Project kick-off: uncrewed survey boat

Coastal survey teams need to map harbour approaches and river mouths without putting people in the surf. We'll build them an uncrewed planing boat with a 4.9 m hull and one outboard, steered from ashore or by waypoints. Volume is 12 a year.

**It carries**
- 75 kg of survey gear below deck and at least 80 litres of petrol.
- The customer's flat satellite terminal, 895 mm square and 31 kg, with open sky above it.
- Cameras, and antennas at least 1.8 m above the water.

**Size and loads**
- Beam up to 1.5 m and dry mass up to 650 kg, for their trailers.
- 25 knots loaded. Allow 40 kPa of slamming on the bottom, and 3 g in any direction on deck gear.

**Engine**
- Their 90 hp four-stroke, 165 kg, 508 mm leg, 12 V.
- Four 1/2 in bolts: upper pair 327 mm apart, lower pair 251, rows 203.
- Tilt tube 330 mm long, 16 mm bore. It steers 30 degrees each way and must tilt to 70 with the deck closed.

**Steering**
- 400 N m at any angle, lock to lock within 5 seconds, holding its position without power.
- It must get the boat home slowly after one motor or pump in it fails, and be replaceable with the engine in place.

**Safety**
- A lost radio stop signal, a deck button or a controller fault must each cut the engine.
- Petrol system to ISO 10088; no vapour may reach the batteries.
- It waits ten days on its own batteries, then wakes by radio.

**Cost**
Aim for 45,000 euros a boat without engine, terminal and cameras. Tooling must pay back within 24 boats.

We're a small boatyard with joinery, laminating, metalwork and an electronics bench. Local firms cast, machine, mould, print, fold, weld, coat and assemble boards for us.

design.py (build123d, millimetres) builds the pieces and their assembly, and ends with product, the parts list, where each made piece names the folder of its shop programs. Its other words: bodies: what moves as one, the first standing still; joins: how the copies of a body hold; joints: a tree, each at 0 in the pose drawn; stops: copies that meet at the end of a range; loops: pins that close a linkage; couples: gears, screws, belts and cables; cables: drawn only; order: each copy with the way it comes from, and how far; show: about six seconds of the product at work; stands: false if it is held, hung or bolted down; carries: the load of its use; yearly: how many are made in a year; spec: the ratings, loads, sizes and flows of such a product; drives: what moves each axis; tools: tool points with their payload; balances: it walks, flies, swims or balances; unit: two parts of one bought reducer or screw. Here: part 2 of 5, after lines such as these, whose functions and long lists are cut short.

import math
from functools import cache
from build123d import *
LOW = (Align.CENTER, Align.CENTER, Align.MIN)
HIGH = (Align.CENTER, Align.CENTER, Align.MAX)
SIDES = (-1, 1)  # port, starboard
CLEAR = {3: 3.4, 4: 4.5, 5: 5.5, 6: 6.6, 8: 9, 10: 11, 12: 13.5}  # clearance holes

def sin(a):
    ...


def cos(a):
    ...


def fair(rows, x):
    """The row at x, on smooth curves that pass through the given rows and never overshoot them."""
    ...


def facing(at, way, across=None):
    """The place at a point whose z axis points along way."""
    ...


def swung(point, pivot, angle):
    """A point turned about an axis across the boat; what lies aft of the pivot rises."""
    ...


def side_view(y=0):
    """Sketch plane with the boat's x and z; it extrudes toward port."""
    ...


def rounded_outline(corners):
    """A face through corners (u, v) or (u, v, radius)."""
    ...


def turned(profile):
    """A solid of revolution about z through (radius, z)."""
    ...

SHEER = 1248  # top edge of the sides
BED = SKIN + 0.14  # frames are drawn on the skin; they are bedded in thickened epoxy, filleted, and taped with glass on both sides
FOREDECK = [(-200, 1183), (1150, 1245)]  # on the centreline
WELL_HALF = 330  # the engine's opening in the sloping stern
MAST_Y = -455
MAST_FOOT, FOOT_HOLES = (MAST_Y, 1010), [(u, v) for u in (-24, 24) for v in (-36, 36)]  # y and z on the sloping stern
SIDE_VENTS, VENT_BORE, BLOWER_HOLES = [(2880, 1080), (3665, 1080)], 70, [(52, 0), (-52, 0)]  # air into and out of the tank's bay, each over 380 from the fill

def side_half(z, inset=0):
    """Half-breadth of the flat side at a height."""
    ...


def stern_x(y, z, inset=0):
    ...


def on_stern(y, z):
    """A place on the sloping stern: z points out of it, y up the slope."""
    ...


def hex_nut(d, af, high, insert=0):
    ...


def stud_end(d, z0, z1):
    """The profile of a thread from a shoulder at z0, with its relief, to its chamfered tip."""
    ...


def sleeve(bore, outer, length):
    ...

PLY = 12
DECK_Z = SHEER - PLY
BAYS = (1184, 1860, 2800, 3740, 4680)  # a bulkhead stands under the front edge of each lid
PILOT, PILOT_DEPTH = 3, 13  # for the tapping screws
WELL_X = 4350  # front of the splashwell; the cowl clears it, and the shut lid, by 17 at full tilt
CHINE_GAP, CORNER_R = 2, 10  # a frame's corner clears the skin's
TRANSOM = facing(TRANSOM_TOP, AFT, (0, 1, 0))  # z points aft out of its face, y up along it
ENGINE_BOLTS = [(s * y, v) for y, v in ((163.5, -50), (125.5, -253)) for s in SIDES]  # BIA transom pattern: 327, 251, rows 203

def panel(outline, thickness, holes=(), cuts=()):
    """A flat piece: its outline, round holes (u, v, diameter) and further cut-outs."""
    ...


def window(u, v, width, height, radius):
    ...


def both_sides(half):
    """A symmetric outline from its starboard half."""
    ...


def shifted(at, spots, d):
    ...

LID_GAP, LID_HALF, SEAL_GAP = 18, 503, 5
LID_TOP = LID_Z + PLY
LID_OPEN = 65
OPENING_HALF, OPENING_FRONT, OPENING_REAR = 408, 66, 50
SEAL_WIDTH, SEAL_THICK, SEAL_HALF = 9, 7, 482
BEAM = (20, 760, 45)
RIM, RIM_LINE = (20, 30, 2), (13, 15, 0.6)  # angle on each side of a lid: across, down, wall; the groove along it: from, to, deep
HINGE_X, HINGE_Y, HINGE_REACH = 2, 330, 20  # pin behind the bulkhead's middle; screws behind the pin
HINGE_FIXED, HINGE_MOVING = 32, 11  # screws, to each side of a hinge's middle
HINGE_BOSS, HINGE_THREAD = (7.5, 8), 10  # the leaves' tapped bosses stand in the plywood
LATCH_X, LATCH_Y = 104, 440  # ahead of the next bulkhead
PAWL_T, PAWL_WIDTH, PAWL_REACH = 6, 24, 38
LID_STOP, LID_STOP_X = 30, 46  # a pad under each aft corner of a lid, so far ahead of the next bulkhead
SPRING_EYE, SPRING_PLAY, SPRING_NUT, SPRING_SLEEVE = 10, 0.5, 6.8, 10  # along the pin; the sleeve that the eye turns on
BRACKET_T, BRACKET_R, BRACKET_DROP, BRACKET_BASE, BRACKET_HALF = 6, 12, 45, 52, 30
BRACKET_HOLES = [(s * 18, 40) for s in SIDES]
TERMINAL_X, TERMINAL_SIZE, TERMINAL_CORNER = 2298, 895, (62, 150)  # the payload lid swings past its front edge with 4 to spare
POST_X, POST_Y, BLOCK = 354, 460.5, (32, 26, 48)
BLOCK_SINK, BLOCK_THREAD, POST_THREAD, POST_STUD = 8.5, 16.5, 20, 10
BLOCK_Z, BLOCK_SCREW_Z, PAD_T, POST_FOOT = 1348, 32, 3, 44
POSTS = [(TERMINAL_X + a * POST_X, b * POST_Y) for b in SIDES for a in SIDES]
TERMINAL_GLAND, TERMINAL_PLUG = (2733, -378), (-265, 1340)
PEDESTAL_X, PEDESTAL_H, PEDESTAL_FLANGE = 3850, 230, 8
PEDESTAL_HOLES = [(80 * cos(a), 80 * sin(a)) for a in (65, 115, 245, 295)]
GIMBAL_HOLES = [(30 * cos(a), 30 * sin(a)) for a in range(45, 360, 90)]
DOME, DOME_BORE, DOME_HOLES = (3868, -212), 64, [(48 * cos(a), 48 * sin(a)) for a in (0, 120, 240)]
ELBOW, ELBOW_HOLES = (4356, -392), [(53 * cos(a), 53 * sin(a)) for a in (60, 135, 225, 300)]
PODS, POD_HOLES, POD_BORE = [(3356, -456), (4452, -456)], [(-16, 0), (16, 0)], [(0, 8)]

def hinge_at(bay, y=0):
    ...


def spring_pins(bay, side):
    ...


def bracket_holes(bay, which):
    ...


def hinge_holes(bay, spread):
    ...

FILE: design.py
def make_deck_frame(bay):
    x0, x1, half, latch = BAYS[bay], BAYS[bay + 1], side_half(SHEER, BED), BAYS[bay + 1] - LATCH_X
    front, rear = [(x0, half)], [(x1, half)]
    if bay == 0:
        front = [(FOREDECK[1][0] + 20, 0), (FOREDECK[1][0] + 32, half, 24)]
    if bay == 3:
        rear = [(stern_x(half, SHEER, BED), half, CORNER_R), (stern_x(WELL_HALF, SHEER, BED), WELL_HALF), (WELL_X, WELL_HALF, 6)]
    starboard = front + rear
    outline = rounded_outline([*starboard, *((c[0], -c[1], *c[2:]) for c in starboard[::-1] if c[1])])
    end = WELL_X - PLY - OPENING_REAR if bay == 3 else x1 - OPENING_REAR
    notch = [(latch - 20, OPENING_HALF, 5), (latch - 20, LATCH_Y + 21, 15), (latch + 20, LATCH_Y + 21, 15), (latch + 20, OPENING_HALF, 5)] if bay < 3 else []
    edge = [(x0 + OPENING_FRONT, OPENING_HALF, 25), *notch, (end - 30 * (bay == 3), OPENING_HALF, 25)]
    cuts = [rounded_outline([*edge, *((x, -y, r) for x, y, r in edge[::-1])])]
    holes = hinge_holes(bay, HINGE_FIXED) + bracket_holes(bay, 0)
    if bay == 1:
        holes += [(*at, 16) for at in POSTS]
    if bay == 2:
        cuts += [window(PODS[0][0], -OPENING_HALF - 15, 24, 64, 10)]
    if bay == 3:
        cuts += [window(latch, s * (LATCH_Y - 17), 40, 76, 15) for s in SIDES]
        holes += [(*ELBOW, VENT_BORE), *shifted(ELBOW, BLOWER_HOLES, PILOT)]
    return panel(outline, PLY, holes, cuts)


def seal_outline(bay, inset):
    x0, x1, half, r = 38 + inset, BAYS[bay + 1] - BAYS[bay] - 16 - inset, SEAL_HALF - inset, 26 - inset
    edge = [(x0, half, r), (x1, half, r)]
    if bay == 3:
        edge += [(x1, WELL_HALF + 4 + inset, r), (WELL_X - BAYS[bay] - 4 - inset, WELL_HALF + 4 + inset, 8 + inset)]
    return rounded_outline([*edge, *((x, -y, radius) for x, y, radius in edge[::-1])])


def make_lid_seal(bay):  # soft EPDM sponge, 10 kPa; squeezed from 7 to 5
    return panel(seal_outline(bay, 0), SEAL_THICK, cuts=[seal_outline(bay, SEAL_WIDTH)])


def make_vent_seal():  # closes the gap between blower and elbow
    return sleeve(VENT_BORE, VENT_BORE + 2 * SEAL_WIDTH, SEAL_THICK)


def make_lid_stop():  # the latches draw the lid down onto it, so the seal carries no load
    return panel(window(0, 0, LID_STOP, LID_STOP, 4), SEAL_GAP)


STRAP_T = 2


def make_deck_strap():
    """Laps the seam between the foredeck and the first deck frame, and passes round the hinges."""
    x0, x1 = FOREDECK[1][0], BAYS[0] + 30
    outline = rounded_outline([(x0 - 3, 0), *((x, s * (SEAL_HALF - 3), 5) for x, s in ((x0 + 15, 1), (x1, 1), (x1, -1), (x0 + 15, -1)))])
    return panel(outline, STRAP_T, cuts=[window(hinge_at(0).X + 24, s * HINGE_Y, 60, 2 * HINGE_FIXED + 26, 2) for s in SIDES])


def make_lid_beam():  # keeps the rear edge down on its seal between the latches
    with BuildPart() as beam:
        Box(*BEAM)
    return beam.part


def make_lid(bay):
    x0, x1 = BAYS[bay] + LID_GAP / 2, BAYS[bay + 1] - LID_GAP / 2
    holes = hinge_holes(bay, HINGE_MOVING) + bracket_holes(bay, 1) + [(BAYS[bay + 1] - LATCH_X, s * LATCH_Y, 20.5) for s in SIDES]
    if bay == 1:
        holes += [(*at, CLEAR[8]) for at in POSTS] + [(*TERMINAL_GLAND, 16.5)]
    if bay >= 2:
        holes += shifted(PODS[bay - 2], POD_BORE, 16) + shifted(PODS[bay - 2], POD_HOLES, CLEAR[5])
    edge = [(x0, LID_HALF, 0), (x1, LID_HALF, 0)]
    if bay == 3:
        holes += shifted((PEDESTAL_X, 0), PEDESTAL_HOLES, CLEAR[5]) + [(*DOME, DOME_BORE), *shifted(DOME, DOME_HOLES, CLEAR[5]), (*ELBOW, VENT_BORE), *shifted(ELBOW, ELBOW_HOLES, PILOT)]
        edge += [(x1, WELL_HALF, 10), (WELL_X, WELL_HALF, 6)]  # notched like the frame under it: the engine tilts right up, or kicks up, with the lid latched
    return panel(rounded_outline([*edge, *((x, -y, r) for x, y, r in edge[::-1])]), PLY, holes)


def rim_length(bay):
    return BAYS[bay + 1] - BAYS[bay] - LID_GAP


def rim_section():
    (w, h, t), (start, end, deep) = RIM, RIM_LINE
    return [(0, 0), (w, 0), (w, t), (t, t), (t, h), (0, h), (0, end), (deep, end), (deep, start), (0, start)]


def make_rim(bay):
    with BuildPart() as rim:
        with BuildSketch(Plane.YZ):
            Polygon(*rim_section(), align=None)
        extrude(amount=rim_length(bay) / 2, both=True)
    return rim.part


def rim_places(bay):
    return [facing(((BAYS[bay] + BAYS[bay + 1]) / 2, s * (LID_HALF + RIM[2]), LID_TOP + RIM[2]), (0, 0, -1), (s, 0, 0)) for s in SIDES]


def hinge_bosses(moving):
    spread, z, way = (HINGE_MOVING, HINGE_BOSS[1], 1) if moving else (HINGE_FIXED, -SEAL_GAP - HINGE_BOSS[1], -1)
    return [facing((HINGE_REACH, s * spread, z), (0, 0, way)) for s in SIDES]


def make_hinge_leaf(moving):
    """A cast hinge whose leaves lie side by side in the gap under the lid; the pin is part of the fixed leaf."""
    with BuildPart() as leaf:
        for y, width in [(0, 41)] if moving else [(s * HINGE_FIXED, 22) for s in SIDES]:
            with Locations((0, y, 0 if moving else -0.5)):
                Box(32, width, SEAL_GAP - 0.5, align=(Align.MIN, Align.CENTER, Align.MAX))
            with Locations(Location((0, y, 0), (90, 0, 0))):
                Cylinder(4.6, width)
        Cylinder(2.55 if moving else 2.5, 2 * HINGE_FIXED, rotation=(90, 0, 0), mode=Mode.SUBTRACT if moving else Mode.ADD)
        with Locations(hinge_bosses(moving)):
            Cylinder(HINGE_BOSS[0] / 2, HINGE_BOSS[1], align=HIGH)
            Hole(2.5, HINGE_THREAD)
    return leaf.part


LATCH_TURN, LATCH_PEG = 90, (13, 4, 3)  # a peg in an arc ends the turn: its radius, diameter and depth


def make_latch_body():
    radius, d, depth = LATCH_PEG
    with BuildPart() as body:
        add(turned([(5.05, -24), (10, -24), (10, 0), (25, 0), (25, 3), (21, 5), (5.05, 5)]))
        with BuildSketch(Plane.XY.offset(5)):
            SlotArc(Edge.make_circle(radius, start_angle=0, end_angle=LATCH_TURN), d + 0.1)
        extrude(amount=-depth, mode=Mode.SUBTRACT)
    return body.part


def make_latch_spindle():
    seat = DECK_Z - LID_TOP - 0.05
    with BuildPart() as spindle:
        add(turned([(0, seat), (7, seat), (7, -24.05), (5, -24.05), (5, 5.05), (19, 5.05), (19, 10, 2), (0, 10)]))
        with Locations((0, 0, 10)):
            Box(36, 9, 4, align=LOW)  # the folded handle
        with Locations((LATCH_PEG[0], 0, 5.05)):
            Cylinder(LATCH_PEG[1] / 2, LATCH_PEG[2] - 0.3, align=HIGH)
        with Locations((0, 0, seat)):
            Box(8, 8, PAWL_T - 0.2, align=HIGH)
        with Locations(facing((0, 0, seat - PAWL_T), (0, 0, -1))):
            Hole(2.5, 14)
    return spindle.part


def make_pawl():
    with BuildSketch() as outline:
        SlotCenterToCenter(PAWL_REACH, PAWL_WIDTH)
    return panel(Pos(PAWL_REACH / 2, 0) * outline.sketch, PAWL_T, cuts=[window(0, 0, 8.2, 8.2, 0)])


def folded(plane, path, thickness, radius, length):
    """Bent sheet, centred on a plane. The path follows one face, and the metal lies to its left."""
    ways = [(Vector(*b) - Vector(*a)).normalized() for a, b in zip(path, path[1:])]
    lefts = [Vector(-w.Y, w.X) for w in ways]
    shifts = [lefts[0], *((a + b) / (1 + a.dot(b)) for a, b in zip(lefts, lefts[1:])), lefts[-1]]
    inner = [Vector(*p) + s * thickness for p, s in zip(path, shifts)]
    radii = [(0, 0), *((radius + thickness, radius) if a.cross(b).Z > 0 else (radius, radius + thickness) for a, b in zip(ways, ways[1:])), (0, 0)]
    with BuildPart() as sheet:
        with BuildSketch(plane):
            add(rounded_outline([(*p, r[0]) for p, r in zip(path, radii)] + [(p.X, p.Y, r[1]) for p, r in zip(inner, radii)][::-1]))
        extrude(amount=length / 2, both=True)
    return sheet.part


BRACKET_FOLD = (Plane.YZ, [(BRACKET_BASE, 0), (0, 0), (0, -BRACKET_DROP - 12)], BRACKET_T, BRACKET_R, 2 * BRACKET_HALF)
BRACKET_PIN = facing((0, 0, -BRACKET_DROP), (0, -1, 0))


def make_spring_bracket():
    with BuildPart() as bracket:
        add(folded(*BRACKET_FOLD))
        fillet(bracket.edges().filter_by(Axis.Y).group_by(Axis.Z)[0], 12)
        with Locations(BRACKET_HOLES):
            Hole(3, BRACKET_T)
        with Locations(BRACKET_PIN):
            Hole(4, BRACKET_T)
    return bracket.part


def spring_length(angle):
    fixed, moving = spring_pins(0, 1)
    return (swung(moving, hinge_at(0), angle) - fixed).length


SPRING_SHUT, SPRING_TUBE = spring_length(0), 212
SPRING_STROKE = spring_length(LID_OPEN) - SPRING_SHUT


def spring_eye(x, way):
    with BuildPart() as eye:
        with BuildSketch():
            with Locations((x, 0)):
                Circle(9)
                with Locations((way * 10, 0)):
                    Rectangle(20, 12)
                Circle(SPRING_SLEEVE / 2 + 0.05, mode=Mode.SUBTRACT)
        extrude(amount=SPRING_EYE / 2, both=True)
    return eye.part


def make_gas_spring_tube():
    with BuildPart() as tube:
        add(Rot(0, 90, 0) * turned([(0, 20), (9, 20, 3), (9, SPRING_TUBE, 2), (4.05, SPRING_TUBE), (4.05, SPRING_TUBE - 15), (7.5, SPRING_TUBE - 15), (7.5, 30), (0, 30)]))
        add(spring_eye(0, 1))
    return tube.part


def make_gas_spring_rod():  # its piston meets the tube's guide when the lid is open
    piston = SPRING_TUBE - 15 - SPRING_STROKE
    with BuildPart() as rod:
        add(Rot(0, 90, 0) * turned([(0, piston - 10), (7.4, piston - 10), (7.4, piston), (4, piston), (4, SPRING_SHUT - 20), (0, SPRING_SHUT - 20)]))
        add(spring_eye(SPRING_SHUT, -1))
    return rod.part


def spring_place(bay, side):
    fixed, moving = spring_pins(bay, side)
    return facing(fixed, (0, 1, 0), moving - fixed)


# ---------------------------------------------------------------- satellite terminal and its cradle
TERMINAL_ROWS = [(1271, 130), (1281, 72), (1302, 30), (1328, 5), (1329, 1), (1352, 0), (1353, 2), (1355, 0), (1387, 0), (1392, 8), (1395, 45)]  # z, inset


TERMINAL_SEAMS, TERMINAL_SEAM_LEAN = (-165, 185), 20  # the belly's three panels


def terminal_body(shrink=0):
    with BuildPart() as body:
        for z, inset in TERMINAL_ROWS:
            half, (a, b) = TERMINAL_SIZE / 2 - inset - shrink, (cut - 0.2 * inset for cut in TERMINAL_CORNER)
            with BuildSketch(Plane.XY.offset(z + shrink - LID_TOP)):
                add(both_sides([(half - a, -half, 28), (half, b - half, 28), (half, half - b, 28), (half - a, half, 28)]))
        loft(ruled=True)
    return body.part


def make_terminal():
    with BuildPart() as seams:
        with Locations([Location((x, 0, 1296 - LID_TOP), (0, TERMINAL_SEAM_LEAN, 0)) for x in TERMINAL_SEAMS]):
            Box(4, TERMINAL_SIZE, 62)
        add(terminal_body(1.5), mode=Mode.SUBTRACT)
    with BuildPart() as terminal:
        add(terminal_body())
        add(seams.part, mode=Mode.SUBTRACT)
        with Locations([facing((x - TERMINAL_X, math.copysign(TERMINAL_SIZE / 2, y), BLOCK_Z + BLOCK_SCREW_Z - LID_TOP), (0, y, 0)) for x, y in POSTS]):
            Hole(4, 18)
        for s in SIDES:
            with Locations([facing((x, s * (TERMINAL_SIZE / 2 - 33), 1300 - LID_TOP), (0, s * 0.5, -1)) for x in (-198, 207)]):
                Cylinder(11, 20, mode=Mode.SUBTRACT)  # screw wells of the belly
        with Locations(facing((TERMINAL_SIZE / 2 - 3, TERMINAL_PLUG[0], TERMINAL_PLUG[1] - LID_TOP), (1, 0, 0))):
            Cylinder(8, 12, align=LOW)  # the plug
    return terminal.part


def make_cradle_block():
    w, d, h = BLOCK
    with BuildPart() as block:
        with BuildSketch(side_view(d / 2)):
            with Locations((0, h / 2)):
                RectangleRounded(w, h, 5)
        extrude(amount=d)
        with Locations(facing((0, -d / 2, BLOCK_SCREW_Z), (0, -1, 0))):
            CounterBoreHole(CLEAR[8] / 2, 7.5, BLOCK_SINK)
        with Locations(facing((0, 0, 0), (0, 0, -1))):
            Hole(POST_STUD / 2, BLOCK_THREAD)
    return block.part


POST_H = BLOCK_Z - LID_TOP - PAD_T
POST_PROFILE = [(POST_FOOT / 2, 0), (POST_FOOT / 2, 5), (10, 11), (10, 24), (7.5, 27), (7.5, POST_H), *stud_end(POST_STUD, POST_H, POST_H + 14)]


def make_cradle_post():
    return turned([(0, POST_THREAD), (4, POST_THREAD), (4, 0), *POST_PROFILE, (0, POST_H + 14)])


def make_cradle_pad():
    return sleeve(CLEAR[8], POST_FOOT, PAD_T)


# ---------------------------------------------------------------- deck fittings
def make_pedestal():
    with BuildPart() as pedestal:
        add(turned([(57, 0), (89, 0), (89, PEDESTAL_FLANGE, 2), (61, PEDESTAL_FLANGE, 3), (53, PEDESTAL_H), (14, PEDESTAL_H), (14, PEDESTAL_H - 6), (49.2, PEDESTAL_H - 6, 3)]))
        with Locations([(*h, PEDESTAL_FLANGE) for h in PEDESTAL_HOLES]):
            Hole(CLEAR[5] / 2, PEDESTAL_FLANGE)
        with Locations([(*h, PEDESTAL_H) for h in GIMBAL_HOLES]):
            Hole(CLEAR[5] / 2, 7)
    return pedestal.part


GIMBAL_Z, BALL_Z, BALL_R, GIMBAL_PAN = LID_TOP + PEDESTAL_H, 159, 72, -22  # the ball's middle over the base
GIMBAL = Location((PEDESTAL_X, 0, GIMBAL_Z))
YOKE = GIMBAL * Rot(0, 0, GIMBAL_PAN)


def make_gimbal_base():
    with BuildPart() as base:
        add(turned([(0, 0), (54, 0), (54, 33), (53, 33), (53, 35), (54, 35), (54, 44, 3), (42, 56), (42, 63, 2), (15.1, 63), (15.1, 22), (22, 22), (22, 14), (0, 14)]))
        with Locations(facing((-52, 0, 21), (-1, 0, 0))):
            Cylinder(9, 58, align=LOW)  # the plug
        with Locations([facing((*h, 0), (0, 0, -1)) for h in GIMBAL_HOLES]):
            Hole(2.5, 12)
    return base.part


def make_gimbal_yoke():
    with BuildPart() as yoke:
        add(turned([(0, 14.1), (21.9, 14.1), (21.9, 21.9), (15, 21.9), (15, 63.1), (31, 63.1), (31, 78, 3), (0, 78)]))
        with BuildSketch(side_view(17)):
            add(rounded_outline([(15, 66), (40, 66, 8), (66, 125), (50, 125), (36, 92), (15, 78)]))
        extrude(amount=34)
        add(facing((0, 0, BALL_Z), (1, 0, 0)) * turned([(0, 20), (20, 20), (20, 28), (12, 28), (12, 46.1), (54, 46.1), (46, 62), (36, 77, 6), (0, 77)]))
    return yoke.part


def make_gimbal_ball():
    with BuildPart() as ball:
        Sphere(BALL_R, rotation=(0, 90, 0))
        split(bisect_by=Plane((45.9, 0, 0), z_dir=(-1, 0, 0)))
        add(facing((0, 0, 0), (1, 0, 0)) * turned([(0, 19.9), (20.1, 19.9), (20.1, 28.1), (12.1, 28.1), (12.1, 50), (0, 50)]), mode=Mode.SUBTRACT)
        for way, d in (((0.05, -0.55, -1), 44), ((-0.75, -0.45, -1), 26)):
            with Locations(facing((0, 0, 0), way) * Pos(0, 0, BALL_R - 12)):
                Cylinder(d / 2 + 2.5, 11.5, align=LOW)
                with Locations((0, 0, 7)):
                    Cylinder(d / 2, 10, align=LOW, mode=Mode.SUBTRACT)
    return ball.part


FLOAT, FLOAT_LIFT = (109, 158, 8), 7  # bore, outside, thickness
PORT_PLATE, DOME_PORTS = (90, 2.5), (66.5, 14, 20)  # its radius and thickness; radius, diameter and number of its ports


def make_dome_vent():  # air comes in under the rim, up through the ports and over the collar
    (reach, thick), (radius, d, count), seat, bore = PORT_PLATE, DOME_PORTS, FLOAT[2] + FLOAT_LIFT, DOME_BORE / 2
    with BuildPart() as dome:
        add(turned([(bore, 0), (54, 0), (54, 3), (bore + 3, 3), (bore + 3, seat), (reach, seat), (radius + d, seat + 7), (radius + d, seat + thick), (bore + 3, seat + thick), (bore + 3, 22), (bore, 22)]))
        with PolarLocations(radius, count):
            Hole(d / 2)
        with BuildSketch(Plane.XZ):
            with BuildLine():
                ThreePointArc((113, 3), (60, 31.5), (0, 42))
                Line((0, 42), (0, 39))
                ThreePointArc((0, 39), (58, 28.8), (108, 3))
                Line((108, 3), (113, 3))
            make_face()
        revolve(axis=Axis.Z)
        with Locations(DOME_HOLES):
            Cylinder(5.9, 33.5, align=LOW)
        with Locations([facing((*h, 0), (0, 0, -1)) for h in DOME_HOLES]):
            Hole(1.7, 16)
    return dome.part


def make_vent_float():  # too heavy for the blower's draught; water on deck lifts it round the three posts, and it shuts the ports
    return sleeve(*FLOAT)


ELBOW_BEND, ELBOW_TURN, ELBOW_D, ELBOW_WALL, ELBOW_FLANGE = 57, 118, 84, 3, 4
MOUTH = Pos(ELBOW_BEND, 0, ELBOW_FLANGE) * Rot(0, ELBOW_TURN, 0) * Pos(-ELBOW_BEND, 0, 0)  # z points out of it
FLAP_T, SPOKE = 1.5, (2.4, 6)


def make_elbow_vent():
    with BuildPart() as elbow:
        with BuildSketch(Plane.XY.offset(ELBOW_FLANGE)):
            Circle(ELBOW_D / 2)
            Circle(ELBOW_D / 2 - ELBOW_WALL, mode=Mode.SUBTRACT)
        revolve(axis=Axis((ELBOW_BEND, 0, ELBOW_FLANGE), (0, 1, 0)), revolution_arc=ELBOW_TURN)
        add(sleeve(VENT_BORE, 124, ELBOW_FLANGE))
        with Locations([(*h, ELBOW_FLANGE) for h in ELBOW_HOLES]):
            Hole(CLEAR[4] / 2, ELBOW_FLANGE)
        with Locations(MOUTH):  # hub and spokes that back the flap
            Cylinder(7, 15, align=HIGH)
            with PolarLocations(0, 3, 30, 180):
                Box(ELBOW_D - ELBOW_WALL, *SPOKE, align=HIGH)
            Hole(1.7, 13)
    return elbow.part


def make_vent_flap():  # the blower bends it open round its screw, and a sea presses it shut
    return sleeve(CLEAR[4], ELBOW_D, FLAP_T)


POD, POD_INLET, LEAD_SEAL = (44, 34, 76), 9, (7, 12, 5)  # the seal: bore, outside, length
SIDE_CAMERA_DEPTH = 21  # the gimbal's lead passes behind it


def make_deck_pod(inlet):
    """Holds a camera that looks to port. The forward one also takes the gimbal's lead, which slides in a seal as the lid opens."""
    w, d, h = POD
    with BuildPart() as pod:
        with BuildSketch(side_view(d / 2)):
            add(both_sides([(w / 2, 0), (w / 2, h - 16, 8), (w / 2 - 9, h, 6)]))
        extrude(amount=d)
        with Locations((0, -d / 2, 44)):
            Box(28.2, SIDE_CAMERA_DEPTH, 34.2, align=(Align.CENTER, Align.MIN, Align.CENTER), mode=Mode.SUBTRACT)
        with Locations(POD_BORE):
            Cylinder(7, 30, align=LOW, mode=Mode.SUBTRACT)
        if inlet:
            with Locations((0, POD_INLET, h)):
                CounterBoreHole(4, LEAD_SEAL[1] / 2, LEAD_SEAL[2], h - 10)
        with Locations([facing((*at, 0), (0, 0, -1)) for at in POD_HOLES]):
            Hole(1.7, 16)
    return pod.part


def make_side_camera():
    with BuildPart() as camera:
        Box(28, SIDE_CAMERA_DEPTH, 34, align=(Align.CENTER, Align.MIN, Align.CENTER))
        with Locations(facing((0, 0, 0), (0, -1, 0))):
            Cone(11, 9, 7, align=LOW)
    return camera.part


# ---------------------------------------------------------------- mast
MAST_RAKE, MAST_D, MAST_WALL = 9.3, 32, 2
MAST = Location((4853, MAST_Y, 1075), (0, MAST_RAKE, 0))
HEEL_H, HEEL_BORE, MAST_LENGTH, CAP_H, SPIGOT = 45, 24, 1635, 50, 45
MAST_THREAD, MAST_PITCH = 25.4, 25.4 / 14  # 1-14 UNS, as on marine antenna mounts
CAP_Z = HEEL_H + MAST_LENGTH
CLAMP_H, CLAMP_HALF, CLAMP_SCREW_Y, SADDLE_FACE, CAP_FACE = 24, 28, 22, 28, 12
CLAMPS = [MAST * Pos(0, 0, z) * Rot(0, 0, turn) for z, turn in ((1622, -160), (1422, -15), (935, -150), (850, -165))]  # camera, panoramic camera, lamp, horn
SEATS = [clamp * Pos(SADDLE_FACE, 0, 0) * Rot(0, 90, 0) * Rot(0, 0, 90) for clamp in CLAMPS]  # z out of the saddle, y up the mast


def make_mast_foot():
    """A stainless ratchet mount, drawn on the stern: base, toothed knuckle, lever and stud."""
    local = on_stern(*MAST_FOOT).inverse()
    pivot = (MAST * Pos(32, 0, -32)).position
    with BuildPart() as foot:
        with BuildSketch():
            RectangleRounded(66, 92, 8)
        extrude(amount=5)
        with Locations([(*h, 5) for h in FOOT_HOLES]):
            Hole(CLEAR[6] / 2, 5)
        with Locations(local * facing(pivot, (0, -1, 0), (1, 0, 0))):
            Cylinder(31, 26)
            Cylinder(11, 48, align=LOW)
            with Locations(Location((-8, 8, 40), (0, 90, 0))):
                Cylinder(7.5, 105, align=LOW)
        with Locations((0, -10, 4)):
            Box(24, 66, 42, align=LOW)
        add(local * MAST * turned([(0, -24), (16, -24, 4), (16, 0), (MAST_THREAD / 2, 0), (MAST_THREAD / 2, 20), (0, 20)]))
    return foot.part


SPIGOT_R = MAST_D / 2 - MAST_WALL - 0.05
HEEL_PROFILE = [(17, 0), (18, 1), (18, HEEL_H - 1), (17, HEEL_H), (SPIGOT_R, HEEL_H), (SPIGOT_R, HEEL_H + SPIGOT - 1), (SPIGOT_R - 1, HEEL_H + SPIGOT)]
CAP_PROFILE = [(SPIGOT_R - 1, -SPIGOT), (SPIGOT_R, 1 - SPIGOT), (SPIGOT_R, 0), (17, 0), (18, 1), (18, CAP_H - 1), (17, CAP_H), *stud_end(MAST_THREAD, CAP_H, CAP_H + 20)]


def make_mast_heel():
    return turned([(0, HEEL_BORE), (MAST_THREAD / 2, HEEL_BORE), (MAST_THREAD / 2, 0), *HEEL_PROFILE, (0, HEEL_H + SPIGOT)])


def make_mast_cap():
    return turned([(0, -SPIGOT), *CAP_PROFILE, (0, CAP_H + 20)])


def make_mast_tube():
    return sleeve(MAST_D - 2 * MAST_WALL, MAST_D, MAST_LENGTH)


ANTENNA_SOCKETS, ANTENNA_BASE = [(36 * cos(a), 36 * sin(a)) for a in (10, 40, 70)], 24  # the GNSS receiver, the radio link and the radio stop


def make_antenna():  # GNSS and both radios under one dome, 2.1 m above the water
    with BuildPart() as antenna:
        add(turned([(MAST_THREAD / 2, 0), (15, 0), (17, 20), (26, 29), (53, 31), (54, 36), (51, 64, 14), (0, 72), (0, 22), (MAST_THREAD / 2, 22)]))
        add(hex_nut(MAST_THREAD, 34, 12))
        with Locations([(*at, ANTENNA_BASE) for at in ANTENNA_SOCKETS]):
            Cylinder(6, 10, align=LOW)
    return antenna.part


def clamp_half(outline):
    with BuildPart() as half:
        with BuildSketch(Plane.XY.offset(-CLAMP_H / 2)):
            add(rounded_outline([*outline, *((c[0], -c[1], *c[2:]) for c in outline[::-1])]))
            Circle(MAST_D / 2, mode=Mode.SUBTRACT)
        extrude(amount=CLAMP_H)
    return half.part


def make_clamp_saddle():
    with BuildPart() as saddle:
        add(clamp_half([(0.5, CLAMP_HALF), (18, CLAMP_HALF, 4), (SADDLE_FACE, 15, 4)]))
        with Locations([facing((0.5, s * CLAMP_SCREW_Y, 0), (-1, 0, 0)) for s in SIDES]):
            Hole(2.5, 12)
        with Locations(facing((0, 0, 0), (-1, 0, 0))):
            CounterBoreHole(CLEAR[6] / 2, 5.5, SADDLE_FACE - 5)
    return saddle.part


def make_clamp_cap():
    with BuildPart() as cap:
        add(clamp_half([(-0.5, CLAMP_HALF), (-CAP_FACE, CLAMP_HALF, 1), (-CAP_FACE, 16.5, 4.5), (-22, 9, 8)]))
        with Locations([facing((-CAP_FACE, s * CLAMP_SCREW_Y, 0), (-1, 0, 0)) for s in SIDES]):
            Hole(CLEAR[5] / 2)
    return cap.part


HOOD_T, HOOD_TURN, CAMERA_DIP = 3, 8, 28
ARM_SEAT, ARM_T = Location((0, 14, 34), (-90 - MAST_RAKE, 0, 0)), 8  # stands level
INSERT = (7, 10)  # M6 heat-set insert: hole, length


def make_camera_hood():
    with BuildPart() as hood:
        Cylinder(47, HOOD_T, align=LOW)
        with BuildSketch(Plane.XY.offset(HOOD_T)):
            Circle(47)
            Circle(44, mode=Mode.SUBTRACT)
            with Locations((0, 8)):
                Rectangle(100, 50, align=(Align.CENTER, Align.MIN), mode=Mode.INTERSECT)
        extrude(amount=42)
        with BuildSketch(Plane.YZ):  # the peak
            add(rounded_outline([(44.5, 36), (82, 84), (79, 86), (43, 42)]))
        extrude(amount=27, both=True)
        Cylinder(43.5, 50, align=LOW, mode=Mode.SUBTRACT)
        Cylinder(44, HOOD_T, align=LOW)
        Hole(CLEAR[6] / 2)
    return hood.part


CAMERA_EYE = Location((0, 0, 44), (CAMERA_DIP, 0, 0))


def make_mast_camera():
    with BuildPart() as camera:
        Cylinder(40, 34, align=LOW)
        add(CAMERA_EYE * turned([(0, -10), (39, -10), (39, 14, 20), (31, 34), (0, 34)]))
        with Locations(facing((0, 0, 0), (0, 0, -1))):
            Hole(3, 14)
    return camera.part


def make_mast_camera_window():
    return turned([(0, 34), (30, 34), (29, 39, 3), (15, 41), (13, 38), (0, 38)])


def make_camera_arm():
    """From the saddle aft, with a seat that stands level for the panoramic camera."""
    with BuildPart() as arm:
        with BuildSketch(Plane.YZ):
            seat = [tuple((ARM_SEAT * Pos(0, v, n)).position)[1:] for v, n in ((16, 0), (-13, 0), (-13, -ARM_T), (9, -ARM_T))]
            add(rounded_outline([(-12, 0), (12, 0), seat[0], (*seat[1], 3), (*seat[2], 3), seat[3], (-12, 16, 5)]))
        extrude(amount=12, both=True)
        with Locations(facing((0, 0, 0), (0, 0, -1))):
            Hole(INSERT[0] / 2, INSERT[1] + 2)
        with Locations(ARM_SEAT):
            Hole(CLEAR[6] / 2, ARM_T + 1)
    return arm.part

def make_panoramic_camera():
    with BuildPart() as camera:
        with BuildSketch(side_view(14)):
            add(both_sides([(8, 0), (8, 12, 3), (21, 24, 5), (21, 136, 6)]))
        extrude(amount=28)
        with Locations([Location((0, s * 2, 112), (90, 0, 0)) for s in SIDES]):
            Sphere(17)
        with Locations(facing((0, 0, 0), (0, 0, -1))):
            Hole(6.35 / 2, 9)  # 1/4-20 tripod thread
    return camera.part


LAMP_D, LAMP_Z = 62, 45


def make_lamp_holder():
    with BuildPart() as holder:
        with Locations(Location((0, 0, LAMP_Z), (0, 90, 0))):
            Cylinder(LAMP_D / 2 + 4, 48)
        Box(30, 24, 16, align=LOW)
        with Locations(Location((0, 0, LAMP_Z), (0, 90, 0))):
            Cylinder(LAMP_D / 2 + 0.1, 48, mode=Mode.SUBTRACT)
        with Locations(facing((0, 0, 0), (0, 0, -1))):
            Hole(INSERT[0] / 2, INSERT[1] + 2)
    return holder.part


def make_lamp():
    return turned([(0, -60), (LAMP_D / 2, -60, 7), (LAMP_D / 2, 50, 10), (0, 50)])


def make_horn():
    with BuildPart() as horn:
        with Locations(Location((0, 0, 44), (0, 90, 0))):
            add(turned([(0, -20), (36, -20, 8), (39, 8), (39, 22, 4), (8, 24), (7, 16), (0, 16)]))
            with Locations((0, 0, 22)):
                with PolarLocations(30, 6):
                    Cylinder(2.5, 4)  # rivets of the diaphragm
        Cylinder(10, 14, align=LOW)
        with Locations(facing((0, 0, 0), (0, 0, -1))):
            Hole(3, 12)
    return horn.part


# ---------------------------------------------------------------- outboard, 90 hp, bought whole
TILT, TRIM_RANGE = Vector(4845, 0, 945), (-5, 70)
STEER_X, STEER_RANGE = 4935, 30
TILT_TUBE_HALF, TILT_ROD = 165, 16
FLANGE_T = 14
RAM_FOOT, RAM_EYE, RAM_Y = Vector(4852, 0, 560), Vector(4945, 0, 875), 58
RAM = facing(RAM_FOOT + Vector(0, RAM_Y, 0), RAM_EYE - RAM_FOOT, (0, -1, 0))
RAM_LENGTH = (RAM_EYE - RAM_FOOT).length
TILLER_Z, TILLER_BOLTS = 1000, (24, 92)  # top of the steering arm; 3/8-24 UNF holes ahead of the steering axis
TILLER_DOWEL, DOWEL_SEAT = 16, 6  # the holes are counterbored with a piloted cutter for hollow dowels, which carry the steering torque
CRANK_X, PROP_Z, GEAR_RATIO = 5170, 205, 2.07
PROP = facing((CRANK_X, 0, PROP_Z), (1, 0, 0), (0, 1, 0))
GEAR_BEARINGS, CARRIER_Z = (-75.5, 57), 215  # taper rollers at the gears; needles and seals at the propeller
HUB = (254, 390)  # the propeller, behind the drive shaft
COWL_ROWS = [  # z, from x to x, half-breadth
    (745, 5075, 5600, 84), (810, 5062, 5622, 108), (970, 5025, 5712, 172), (1050, 4995, 5734, 204), (1120, 4962, 5750, 224), (1236, 4938, 5759, 238),
    (1358, 4936, 5752, 240), (1450, 4968, 5728, 229), (1560, 5014, 5690, 202), (1625, 5062, 5650, 168), (1667, 5180, 5612, 130), (1695, 5390, 5540, 46),
]
COWL_SEAM = [(4900, 1240), (5830, 1112)]
COWL_CREASE = [(4880, 1362), (5130, 1354), (5420, 1298), (5630, 1180), (5720, 960)]
COWL_INTAKE = [(5290, 1586), (5480, 1588), (5640, 1522), (5790, 1440)], [(5790, 1415), (5630, 1492), (5470, 1556), (5350, 1556)]
HOSE_INLET, RIGGING_HOSE = facing((4990, 120, 1135), (-3, 2, 2)), 56  # 2 in bore
COWL_CAP = [(4950, 1566), (5150, 1574), (5292, 1587)]


def oval(z, x0, x1, half, full=2.6):
    """A level section, fuller than an ellipse."""
    curve = lambda v: math.copysign(abs(v) ** (2 / full), v)
    points = [((x0 + x1) / 2 + (x1 - x0) / 2 * curve(cos(a)), half * curve(sin(a)), z) for a in (0, 14, 45, 76, 90, 104, 135, 166, 180, 194, 225, 256, 270, 284, 315, 346)]
    return Face(Wire(Edge.make_spline(points, periodic=True, parameters=list(range(17)))))


def stacked(rows, count, full=2.6):
    with BuildPart() as body:
        steps = [math.hypot(b[0] - a[0], b[1] - a[1], b[3] - a[3]) for a, b in zip(rows, rows[1:])]
        runs = [(sum(steps[:k]), *row) for k, row in enumerate(rows)]
        loft([oval(*fair(runs, sum(steps) * k / (count - 1))[1:], full) for k in range(count)])
    return body.part


def side_cutter(*curves):
    """A prism across the boat, bounded by smooth curves that are joined end to end by lines."""
    with BuildPart() as cutter:
        with BuildSketch(side_view()):
            with BuildLine():
                for curve, following in zip(curves, curves[1:] + curves[:1]):
                    if len(curve) > 1:
                        Spline(curve)
                    Line(curve[-1], following[0])
            make_face()
        extrude(amount=300, both=True)
    return cutter.part


@cache
def cowls():
    def shrunk(by, top):
        return stacked([(z - (top if k == len(COWL_ROWS) - 1 else top / 2 * (z > 1600)) - 5 * (k == 0), x0 + by, x1 - by, half - by) for k, (z, x0, x1, half) in enumerate(COWL_ROWS)], 20)

    with BuildPart() as shell:
        add(stacked(COWL_ROWS, 20))
        scallop = side_cutter(COWL_CREASE, [(5720, 700)], [(4880, 700)])
        cap_seam = side_cutter(COWL_CAP, [(x, z - 4) for x, z in COWL_CAP[::-1]])
        add(scallop.fuse(cap_seam) - shrunk(8, 8), mode=Mode.SUBTRACT)
        add(shrunk(16, 16), mode=Mode.SUBTRACT)
        add(side_cutter(*COWL_INTAKE), mode=Mode.SUBTRACT)
    return shell.part


def cowl_half(way):
    (x0, z0), (x1, z1) = COWL_SEAM
    with BuildPart() as half:
        add(cowls())
        split(bisect_by=Plane((x0, 0, z0), z_dir=Vector(z0 - z1, 0, x1 - x0) * way))
    return half.part


def make_top_cowl():
    return cowl_half(1)


def make_lower_cowl():
    with BuildPart() as cowl:
        add(cowl_half(-1))
        with Locations((5040, 0, 1011)):
            Box(200, 101, 63, mode=Mode.SUBTRACT)  # round the upper mount
        with Locations(HOSE_INLET):
            Cylinder(RIGGING_HOSE / 2, 120, mode=Mode.SUBTRACT)  # the rigging hose comes in
        with Locations([facing((x, s * y, z), (0, s, 0)) for x, y, z in ((5190, 196, 1120), (5430, 140, 950)) for s in SIDES]):
            Cylinder(15, 40, align=LOW, mode=Mode.SUBTRACT)  # wells of the cowl's screws
        with BuildSketch(side_view()):  # the handle of the cowl's rear latch
            add(rounded_outline([(5738, 1116), (5768, 1112, 8), (5750, 1022, 8), (5720, 1026)]))
        extrude(amount=32, both=True)
    return cowl.part


def make_clamp_bracket():
    def on_transom(v, n):
        p = (TRANSOM * Pos(0, v, n)).position
        return p.X, p.Z

    with BuildPart() as bracket:
        with BuildSketch(side_view(-85)):
            add(rounded_outline([on_transom(0, -50), on_transom(0, 0), on_transom(-370, 0), (*on_transom(-370, 62), 20), (*on_transom(-120, 84), 80), (4915, 972, 50), (TILT.X - 18, 972, 10)]))
        extrude(amount=23)
        with Locations(TRANSOM * Pos(-85, 0, 0)):
            Box(103, 300, FLANGE_T, align=(Align.MAX, Align.MAX, Align.MIN))
        with Locations(facing(TILT + Vector(0, -85, 0), (0, -1, 0))):
            Cylinder(28, 65, align=LOW)
        with Locations(facing(RAM_FOOT, (0, -1, 0))):
            Cylinder(10, 112, align=LOW)
        with Locations([TRANSOM * Pos(y, v + 19 * k, FLANGE_T) for y, v in ENGINE_BOLTS[::2] for k in range(-1, 2)]):
            Hole(CLEAR[12] / 2, FLANGE_T)
        mirror(about=Plane.XZ)
        with Locations(facing(TILT, (0, 1, 0))):
            Hole(12.6)
    return bracket.part


def make_swivel_bracket():
    with BuildPart() as swivel:
        with BuildSketch(side_view()):
            add(rounded_outline([(TILT.X - 26, 920, 24), (STEER_X + 30, 920), (STEER_X + 30, 976, 10), (TILT.X - 26, 970, 24)]))
        extrude(amount=84.8, both=True)
        with Locations(facing(TILT, (0, 1, 0))):
            Cylinder(12.48, 2 * TILT_TUBE_HALF)
        with Locations((STEER_X, 0, 640)):
            Cylinder(30, 339.8, align=LOW)
        with Locations([(RAM_EYE.X, RAM_Y + s * 20, RAM_EYE.Z - 16) for s in SIDES]):
            Box(36, 13, 66, align=LOW)
        with Locations(facing(RAM_EYE + Vector(0, RAM_Y, 0), (0, 1, 0))):
            Cylinder(8, 50)
        with Locations(facing(TILT, (0, 1, 0))):
            Hole(TILT_ROD / 2 + 0.05)
        with Locations((STEER_X, 0, 800)):
            Hole(18.1)
    return swivel.part


def make_trim_cylinder():
    """Ram to starboard; reservoir and pump motor to port, on one trunnion."""
    with BuildPart() as unit:
        with Locations(Location((RAM_Y, 0, 0), (0, 90, 0))):
            Cylinder(17, 169.6)
        with Locations((0, 0, 8)):
            Cylinder(23, 252, align=LOW)
        with Locations((2 * RAM_Y, 0, 8)):
            Cylinder(22, 190, align=LOW)
        with Locations((0, 0, 40)):
            Cylinder(12.1, 220, align=LOW, mode=Mode.SUBTRACT)
        with Locations(Location((RAM_Y, 0, 0), (0, 90, 0))):
            Hole(10.1)
    return unit.part


def make_trim_rod():
    with BuildPart() as rod:
        with Locations((0, 0, 54)):
            Cylinder(12, RAM_LENGTH - 64, align=LOW)
        with Locations(Location((0, 0, RAM_LENGTH), (0, 90, 0))):
            Cylinder(16, 26.6)
            Hole(8.1)
    return rod.part


def make_midsection():
    """The leg with its exhaust passage, rubber mounts, steering shaft and steering arm."""
    with BuildPart() as leg:
        add(stacked([(440, 5045, 5500, 34), (560, 5035, 5520, 46), (740, 5093, 5582, 64), (900, 5090, 5580, 80), (1060, 5085, 5575, 90)], 7, 2.3))
        with Locations((STEER_X, 0, 598)):
            Cylinder(18, TILLER_Z - 598, align=LOW)
            Cylinder(30, 41.8, align=LOW)
            Box(150, 56, 41.8, align=(Align.MIN, Align.CENTER, Align.MIN))
        with BuildSketch(Plane.XY.offset(980)):
            add(rounded_outline([(STEER_X - 110, -22, 18), (STEER_X, -36), (5140, -50), (5140, 50), (STEER_X, 36), (STEER_X - 110, 22, 18)]))
        extrude(amount=TILLER_Z - 980)
        with Locations((5060, 0, TILLER_Z)):
            Box(150, 70, 42, align=LOW)
        with Locations([(STEER_X - r, 0, TILLER_Z) for r in TILLER_BOLTS]):
            CounterBoreHole(9.525 / 2, TILLER_DOWEL / 2, DOWEL_SEAT, 20)
        with Locations((CRANK_X, 0, 800)):
            Hole(22)
        with Locations((5330, 0, 800)):
            Box(170, 40, 800, mode=Mode.SUBTRACT)
    return leg.part


def make_gearcase():
    with BuildPart() as case:
        add(stacked([(240, 5062, 5405, 24), (320, 5058, 5385, 26), (396, 5050, 5420, 30), (440, 5045, 5500, 33.5)], 5, 2))
        with BuildSketch(Plane.XY.offset(392)):  # the anti-ventilation plate lies 15 above the keel
            add(rounded_outline([(5020, 0, 6), (5300, -95, 400), (5660, -80, 40), (5660, 80, 40), (5300, 95, 400)]))
        extrude(amount=8)
        add(PROP * turned([(0, -165), (26, -140, 50), (54, -55, 160), (54, HUB[0] - 2), (0, HUB[0] - 2)]))
        with BuildSketch(side_view()):
            add(rounded_outline([(5110, 170), (5290, 0, 40), (5400, 0, 10), (5385, 170)]))
        extrude(amount=5, both=True)
        add(PROP * turned([(0, -76), (26, -76), (26, -54), (45, -54), (45, 56), (26, 56), (26, 76), (15, 76), (15, 215), (21, 215), (21, HUB[0]), (0, HUB[0])]), mode=Mode.SUBTRACT)
        with Locations((CRANK_X, 0, PROP_Z + 20)):
            Cylinder(22, 50, align=LOW, mode=Mode.SUBTRACT)
            Cylinder(15, 260, align=LOW, mode=Mode.SUBTRACT)
        with Locations([(5240 + 14 * k, 0, 320) for k in range(5)]):
            Box(6, 80, 50, mode=Mode.SUBTRACT)  # cooling water inlets
    return case.part


CYLINDERS, BORE = [1160 + 90 * k for k in range(4)], 78


def make_powerhead():
    """Four cylinders that lie aft, with head, intake runners, starter, alternator and oil filter."""
    with BuildPart() as engine:
        with BuildSketch(Plane.XY.offset(1060)):
            add(rounded_outline([(5070, -95, 70), (5270, -95, 30), (5300, -70, 20), (5520, -70), (5520, -100), (5660, -85, 35), (5660, 85, 35), (5520, 100), (5520, 70), (5300, 70, 20), (5270, 95, 30), (5070, 95, 70)]))
        extrude(amount=430)
        for z in CYLINDERS:
            with BuildLine(Plane.XY.offset(z)) as runner:
                FilletPolyline((5580, 80), (5560, 160), (5170, 160), radius=45)
            with BuildSketch(Plane(runner.line @ 0, z_dir=runner.line % 0)):
                Circle(21)
            sweep(path=runner.line)
        with Locations((5165, 148, 1125)):
            Cylinder(40, 340, align=LOW)
        with Locations((5190, -130, 1300)):
            Cylinder(42, 170, align=LOW)
        with Locations((5380, -120, 1370)):
            Cylinder(60, 120, align=LOW)
        with Locations(facing((5400, -60, 1180), (0, -1, 0))):
            Cylinder(38, 110, align=LOW)
        with Locations((CRANK_X, 0, 1110)):
            Cylinder(72, 365, align=LOW, mode=Mode.SUBTRACT)
            Hole(24.1)
        with Locations([facing((CRANK_X, 0, z), (1, 0, 0)) for z in CYLINDERS]):
            Cylinder(BORE / 2, 345, align=LOW, mode=Mode.SUBTRACT)
    return engine.part


def make_crankshaft():
    """Flywheel, crank, drive shaft, water pump impeller and bevel pinion turn as one."""
    with BuildPart() as crank:
        add(turned([(0, PROP_Z + 27), (13.5, PROP_Z + 27), (20, PROP_Z + 41), (20, PROP_Z + 46), (10, PROP_Z + 52), (10, 445), (21, 445), (21, 475), (10, 475), (10, 1060), (24, 1060),
                    (24, 1490.2), (60, 1490.2), (60, 1496), (122, 1496), (122, 1508), (112, 1508), (112, 1530, 6), (0, 1530)]))
        for z, way in zip(CYLINDERS, (1, -1, -1, 1)):
            with Locations((0, 0, z)):
                Cylinder(30, 28, mode=Mode.SUBTRACT)
            with Locations([(0, 0, z + s * 22) for s in SIDES]):
                Cylinder(66, 16)
            with Locations((way * 42, 0, z)):
                Cylinder(22, 30)
    return crank.part


def splines(d):
    with BuildSketch() as profile:
        Circle(d / 2 - 1.5)
        with PolarLocations(d / 2 - 1.5, 15):
            Rectangle(3, 2.2)
    return profile.sketch


def make_propeller_shaft():
    """With its forward gear and dog clutch, and 15 splines."""
    with BuildPart() as shaft:
        add(turned([(0, -75), (12.5, -75), (12.5, -55.8), (24, -55.8), (24, -40), (42, -32), (42, -21), (27, -14), (19, -14), (19, 18), (12.5, 18), (12.5, HUB[0] - 3), (19, HUB[0] - 3), (19, HUB[0] + 4),
                    (8, HUB[0] + 4), (8, HUB[1] + 6), (0, HUB[1] + 6)]))
        with BuildSketch(Plane.XY.offset(HUB[0] + 4)):
            add(splines(25))
        extrude(amount=HUB[1] - HUB[0] - 26)
    return shaft.part


BLADE = [(44, 92, 14, 0), (80, 138, 9, 4), (115, 158, 6, 14), (145, 132, 4, 28), (163, 76, 3, 40), (170, 24, 2.4, 46)]  # radius, chord, thickness, skew
PROP_PITCH = 483


def make_propeller():
    with BuildPart() as blade:
        for r, chord, thick, skew in BLADE:
            angle = math.degrees(math.atan(PROP_PITCH / (2 * math.pi * r)))
            with BuildSketch(Plane((r, 0, (HUB[0] + HUB[1]) / 2), x_dir=(0, cos(angle), sin(angle)), z_dir=(1, 0, 0))):
                with BuildLine():
                    for s in SIDES:
                        ThreePointArc((skew - chord / 2, 0), (skew, s * thick / 2), (skew + chord / 2, 0))
                make_face()
        loft()
    with BuildPart() as propeller:
        add(turned([(0, HUB[0] + 4), (22, HUB[0] + 4), (22, HUB[0]), (53, HUB[0]), (53, HUB[1] - 12), (56, HUB[1]), (48, HUB[1]), (46, HUB[1] - 20), (0, HUB[1] - 20)]))
        with PolarLocations(0, 3, 60):
            add(blade.part)
        with BuildSketch(Plane.XY.offset(HUB[0])):
            add(splines(25))
        extrude(amount=HUB[1] - HUB[0], mode=Mode.SUBTRACT)
    return propeller.part


# ---------------------------------------------------------------- steering actuator: a ball screw with a motor and a brake at each end
# The tiller's pin turns in a block that slides in the carriage's T-slot: the screw feels no side force, and the tiller holds the actuator level.
TILLER_ARM, SCREW_Z, SCREW_LEAD = 203, 1073, 4
STROKE = TILLER_ARM * sin(STEER_RANGE)  # each way
YOKE_TRAVEL = TILLER_ARM * (1 - cos(STEER_RANGE))
SCREW = Vector(STEER_X - TILLER_ARM + YOKE_TRAVEL / 2, 0, SCREW_Z)
SPAN, HOUSING, HOUSING_LENGTH, SUPPORT_T = 175, 100, 110, 15  # SPAN: from the middle to each housing
OUTSIDE = SPAN + HOUSING_LENGTH + SUPPORT_T
MIDDLE = facing(SCREW, (0, 1, 0), (-1, 0, 0))  # z along the screw, y up
ENDS = [facing(SCREW + Vector(0, s * SPAN, 0), (0, s, 0), (-s, 0, 0)) for s in SIDES]  # z outward, y up
GUIDES, GUIDE_D, TIE_D, FIT = [(s * 36, -34) for s in SIDES], 16, 12, 0.05
HOUSING_SCREWS, BRAKE_SCREWS = [(s * 36, 36) for s in SIDES], [(24 * cos(a), 24 * sin(a)) for a in (90, 210, 330)]
TILT_EYE = (SCREW.X - TILT.X, TILT.Z - SCREW_Z)
SEAL_W, BEARING_D, BEARING_W, SHOULDER_D = 7, 32, 10, 26
HUB_Z, CHAMBER_Z, CHAMBER_D, STATOR_Z, STATOR_SEAT = SEAL_W + BEARING_W, 22, 67, 45, 70.05
ROTOR_Z, ROTOR_LENGTH, KEY_Z, BRAKE_LENGTH = 43, 22, 50, 29
NUT_Z = ROTOR_Z + ROTOR_LENGTH
GROOVE_D, GROOVE_W, GROOVE_DEPTH = 76, 2.5, 1.5  # for an O-ring 74 x 2
COVER_SCREWS, COVER_T, HOUSING_CHAMFER = [(s * 30, 8) for s in SIDES], 2, 3  # on the housing's top
GLAND_Z, BRAKE_GLAND_Z = 33, 88  # the leads of motor and brake come in on either side of the stator
SEAL_BORE, SCREW_SHOULDER, SHIM = 18, -3, 0.5  # the shims are chosen on assembly for 0.02 of end play
OVERRIDE_SEAL, OVERRIDE = (7, 16), (6, 10)  # the screw runs on through a seal in each arm and ends in a hexagon: a ring spanner from above turns it against its brakes
BRAKE_FLAT = 3.6  # from the axis
ARM_BOLT, ARM_HOLE, ROD_THREAD = (10, 30), 10.5, 18  # backed out 13 of the 21 that the well leaves, the two bolts free the actuator: it slides forward off the tiller block and lifts out
BELLOWS_D, COLLAR, BREATHERS = 66, (50, 56, 8), [(0, s * 21.5) for s in SIDES]  # a collar holds each cuff: bore, outside, length; air passes from one bellows to the other
NUT_FLANGE_D, NUT_FLANGE_T = 48, 10  # sunk in the carriage
CARRIAGE_LENGTH, CARRIAGE_TOP, CARRIAGE_FOOT, BALL_NUT_D, BUSH_D = 64, 36, 59, 28, 18
NUT_SCREWS = [(19 * cos(a), 19 * sin(a)) for a in (0, 45, 135, 180, 225, 315)]
STOP_LENGTH = SPAN - CARRIAGE_LENGTH / 2 - STROKE
TILLER_T, PIN_SEAT, PIN_D, PIN_HEAD = 12, 16, 18, 24
SLOT_NECK, SLOT_HEAD, SLOT_LIP, SLOT_DEPTH = 30.2, 40, 8, 13
SLIDER_LENGTH, SLIDER_NECK, SLIDER_FLANGE, SLIDER_STEP, SLIDER_H, SLIDER_SINK = 40, 30, 38, 10.1, 14.7, 3.5
HOUSING_THREAD, BRAKE_THREAD, MAGNET_SEAT = 18, 8, 10.1
SENSOR_SCREWS, SENSOR_LEAD = (-115, 115), 85


def on_housing(x, z):
    return facing((x, HOUSING / 2, z), (0, 1, 0))


def make_end_housing():
    half, c = HOUSING / 2, HOUSING_CHAMFER
    with BuildPart() as housing:
        with BuildSketch():
            add(both_sides([(half, -half), (half, half - c), (half - c, half)]))
        extrude(amount=HOUSING_LENGTH)
        add(turned([(0, 0), (BEARING_D / 2 + 0.5, 0), (BEARING_D / 2, 0.5), (BEARING_D / 2, HUB_Z), (SHOULDER_D / 2, HUB_Z), (SHOULDER_D / 2, CHAMBER_Z), (CHAMBER_D / 2, CHAMBER_Z), (CHAMBER_D / 2, STATOR_Z),
                    (STATOR_SEAT / 2, STATOR_Z), (STATOR_SEAT / 2, HOUSING_LENGTH - 0.5), (STATOR_SEAT / 2 + 0.5, HOUSING_LENGTH), (0, HOUSING_LENGTH)]), mode=Mode.SUBTRACT)
        add(Pos(0, 0, HOUSING_LENGTH - GROOVE_DEPTH) * sleeve(GROOVE_D - GROOVE_W, GROOVE_D + GROOVE_W, GROOVE_DEPTH), mode=Mode.SUBTRACT)
        with Locations(GUIDES):
            Hole(TIE_D / 2)
        with Locations([(*at, HOUSING_LENGTH) for at in HOUSING_SCREWS]):
            Hole(3, HOUSING_THREAD)
        with Locations([on_housing(*at) for at in COVER_SCREWS]):
            Hole(2.5, 10)
        with Locations([on_housing(0, z) for z in (GLAND_Z, BRAKE_GLAND_Z)]):
            Hole(8, 22)
    return housing.part


def brake_holes(side):
    """Blind, from an arm's inner face: they lie inside the O-ring."""
    return [facing((*at, SUPPORT_T * (side < 0)), (0, 0, -side)) for at in BRAKE_SCREWS]


def make_support_arm(side):
    half, (x, y) = HOUSING / 2, TILT_EYE
    outline = rounded_outline([(half, half, 6), (-half, half, 6), (-half, -12, 30), (x - 34, y - 6, 18), (x + 2, y - 34, 18), (half, -half, 12)])
    holes = [(*at, TIE_D) for at in GUIDES] + [(*at, CLEAR[6]) for at in HOUSING_SCREWS] + [(x, y, ARM_HOLE), (0, 0, OVERRIDE_SEAL[1])]
    with BuildPart() as arm:
        add(panel(outline, SUPPORT_T, holes))
        with Locations(brake_holes(side)):
            Hole(1.5, BRAKE_THREAD)
    return arm.part


def make_carriage():
    half, ends = HOUSING / 2, CARRIAGE_LENGTH / 2
    with BuildPart() as carriage:
        with BuildSketch():
            add(both_sides([(half, -CARRIAGE_FOOT, 6), (half, -18, 10), (28, -8, 12), (28, CARRIAGE_TOP, 8)]))
        extrude(amount=ends, both=True)
        Hole(BALL_NUT_D / 2)
        with Locations(GUIDES):
            Hole(BUSH_D / 2)
        with Locations((0, 0, ends)):
            Hole(NUT_FLANGE_D / 2 + 0.5, NUT_FLANGE_T)
        with Locations([(*at, ends - NUT_FLANGE_T) for at in NUT_SCREWS]):
            Hole(2.5, 12)
        with Locations(BREATHERS):
            Hole(2.5)
        with Locations(facing((0, SLOT_DEPTH - CARRIAGE_FOOT, 0), (0, -1, 0), (1, 0, 0))):
            Box(HOUSING, SLOT_NECK, SLOT_DEPTH, align=LOW, mode=Mode.SUBTRACT)
            Box(HOUSING, SLOT_HEAD, SLOT_DEPTH - SLOT_LIP, align=LOW, mode=Mode.SUBTRACT)
        with Locations(facing((0, CARRIAGE_TOP, 0), (0, 1, 0))):
            Hole(MAGNET_SEAT / 2, 5)
    return carriage.part


def double_ended(profile):
    return turned([(0, -profile[-1][1]), *((r, -z) for r, z in profile[::-1]), *profile, (0, profile[-1][1])])


GUIDE_PROFILE = [((GUIDE_D - FIT) / 2, SPAN - 0.5), ((GUIDE_D - FIT) / 2 - 0.5, SPAN), ((TIE_D - FIT) / 2, SPAN), ((TIE_D - FIT) / 2, OUTSIDE - 2.5), ((TIE_D - FIT) / 2 - 0.5, OUTSIDE - 2), *stud_end(10, OUTSIDE - 2, OUTSIDE + 17)]
TILT_ROD_HALF = OUTSIDE - SUPPORT_T - 1  # it ends inside the spacers
HUB_PROFILE = [(9, HUB_Z), (9, ROTOR_Z - 3), (22, ROTOR_Z - 3), (22, ROTOR_Z), (19.98, ROTOR_Z), (19.98, NUT_Z - 0.5), (19.48, NUT_Z)]
PIN_NECK = SLIDER_H - SLIDER_SINK + 0.2
PIN_PROFILE = [(PIN_HEAD / 2, -PIN_NECK - 3), (PIN_HEAD / 2, -PIN_NECK), (PIN_D / 2 - FIT, -PIN_NECK), (PIN_D / 2 - FIT, 0), (PIN_SEAT / 2 - 0.015, 0), (PIN_SEAT / 2 - 0.015, TILLER_T - 1), (PIN_SEAT / 2 - 0.5, TILLER_T - 0.5),
               *stud_end(12, TILLER_T - 0.5, TILLER_T + 20)]
SPACER, STOP_SLEEVE = (TILT_ROD, 32, OUTSIDE - SUPPORT_T - TILT_TUBE_HALF), (GUIDE_D - FIT - 0.09, 24, STOP_LENGTH)  # bore, outside, length
SPACER_SOCKET = (25, 14)  # over the end of the engine's tilt tube
SEAL_SLEEVE_PROFILE = [(SEAL_BORE / 2, SCREW_SHOULDER), (SEAL_BORE / 2, SEAL_W - SHIM - 2), (SEAL_BORE / 2 - 0.7, SEAL_W - SHIM)]
KEYWAY = (4, 7.8)  # DIN 6885: width, and its floor from the axis


def make_guide_rod():  # both kinds of rod are cold-drawn bar, proof stress 350
    return double_ended(GUIDE_PROFILE)


def make_tilt_rod():  # stays in the engine's tilt tube, bore 16
    with BuildPart() as rod:
        Cylinder((TILT_ROD - FIT) / 2, 2 * TILT_ROD_HALF)
        chamfer(rod.edges().filter_by(GeomType.CIRCLE), 0.5)
        with Locations([facing((0, 0, s * TILT_ROD_HALF), (0, 0, s)) for s in SIDES]):
            Hole(ARM_BOLT[0] / 2, ROD_THREAD)
    return rod.part


def make_spacer():  # drawn tight between arm and tilt tube, it carries the arm's bending moment in place of the rod
    (bore, outer, length), (socket_d, depth) = SPACER, SPACER_SOCKET
    return turned([(bore / 2, 0), (socket_d / 2, 0), (socket_d / 2, -depth), (outer / 2, -depth), (outer / 2, length), (bore / 2, length)])


def make_seal_sleeve():  # an unbroken land for the seal's lip, and the bearing's shoulder; fitted with sealant
    return turned([(6, SCREW_SHOULDER), *SEAL_SLEEVE_PROFILE, (6, SEAL_W - SHIM)])


def make_bellows_collar():
    return sleeve(*COLLAR)


def make_stop_sleeve():
    return sleeve(*STOP_SLEEVE)


def make_tiller_pin():
    return turned([(0, PIN_PROFILE[0][1]), *PIN_PROFILE, (0, PIN_PROFILE[-1][1])])


def make_tiller_block():
    with BuildPart() as block:
        with BuildSketch():
            RectangleRounded(SLIDER_LENGTH, SLIDER_NECK, 2)
        extrude(amount=SLIDER_STEP)
        with BuildSketch(Plane.XY.offset(SLIDER_STEP)):
            RectangleRounded(SLIDER_LENGTH, SLIDER_FLANGE, 2)
        extrude(amount=SLIDER_H - SLIDER_STEP)
        with Locations((0, 0, SLIDER_H)):
            CounterBoreHole(PIN_D / 2, PIN_HEAD / 2 + 0.25, SLIDER_SINK)
    return block.part


def make_rotor_hub():
    with BuildPart() as hub:
        add(turned([(6, HUB_Z), *HUB_PROFILE, (6, NUT_Z)]))
        with Locations((0, 0, HUB_Z)):
            Box(KEYWAY[1], KEYWAY[0], NUT_Z - HUB_Z, align=(Align.MIN, Align.CENTER, Align.MIN), mode=Mode.SUBTRACT)
    return hub.part


DOWEL_SLOT = (TILLER_DOWEL + 1, TILLER_DOWEL + 0.05)  # along the plate and across: the aft dowel, which bears less, lies in a slot that takes up the scatter of the engine's holes
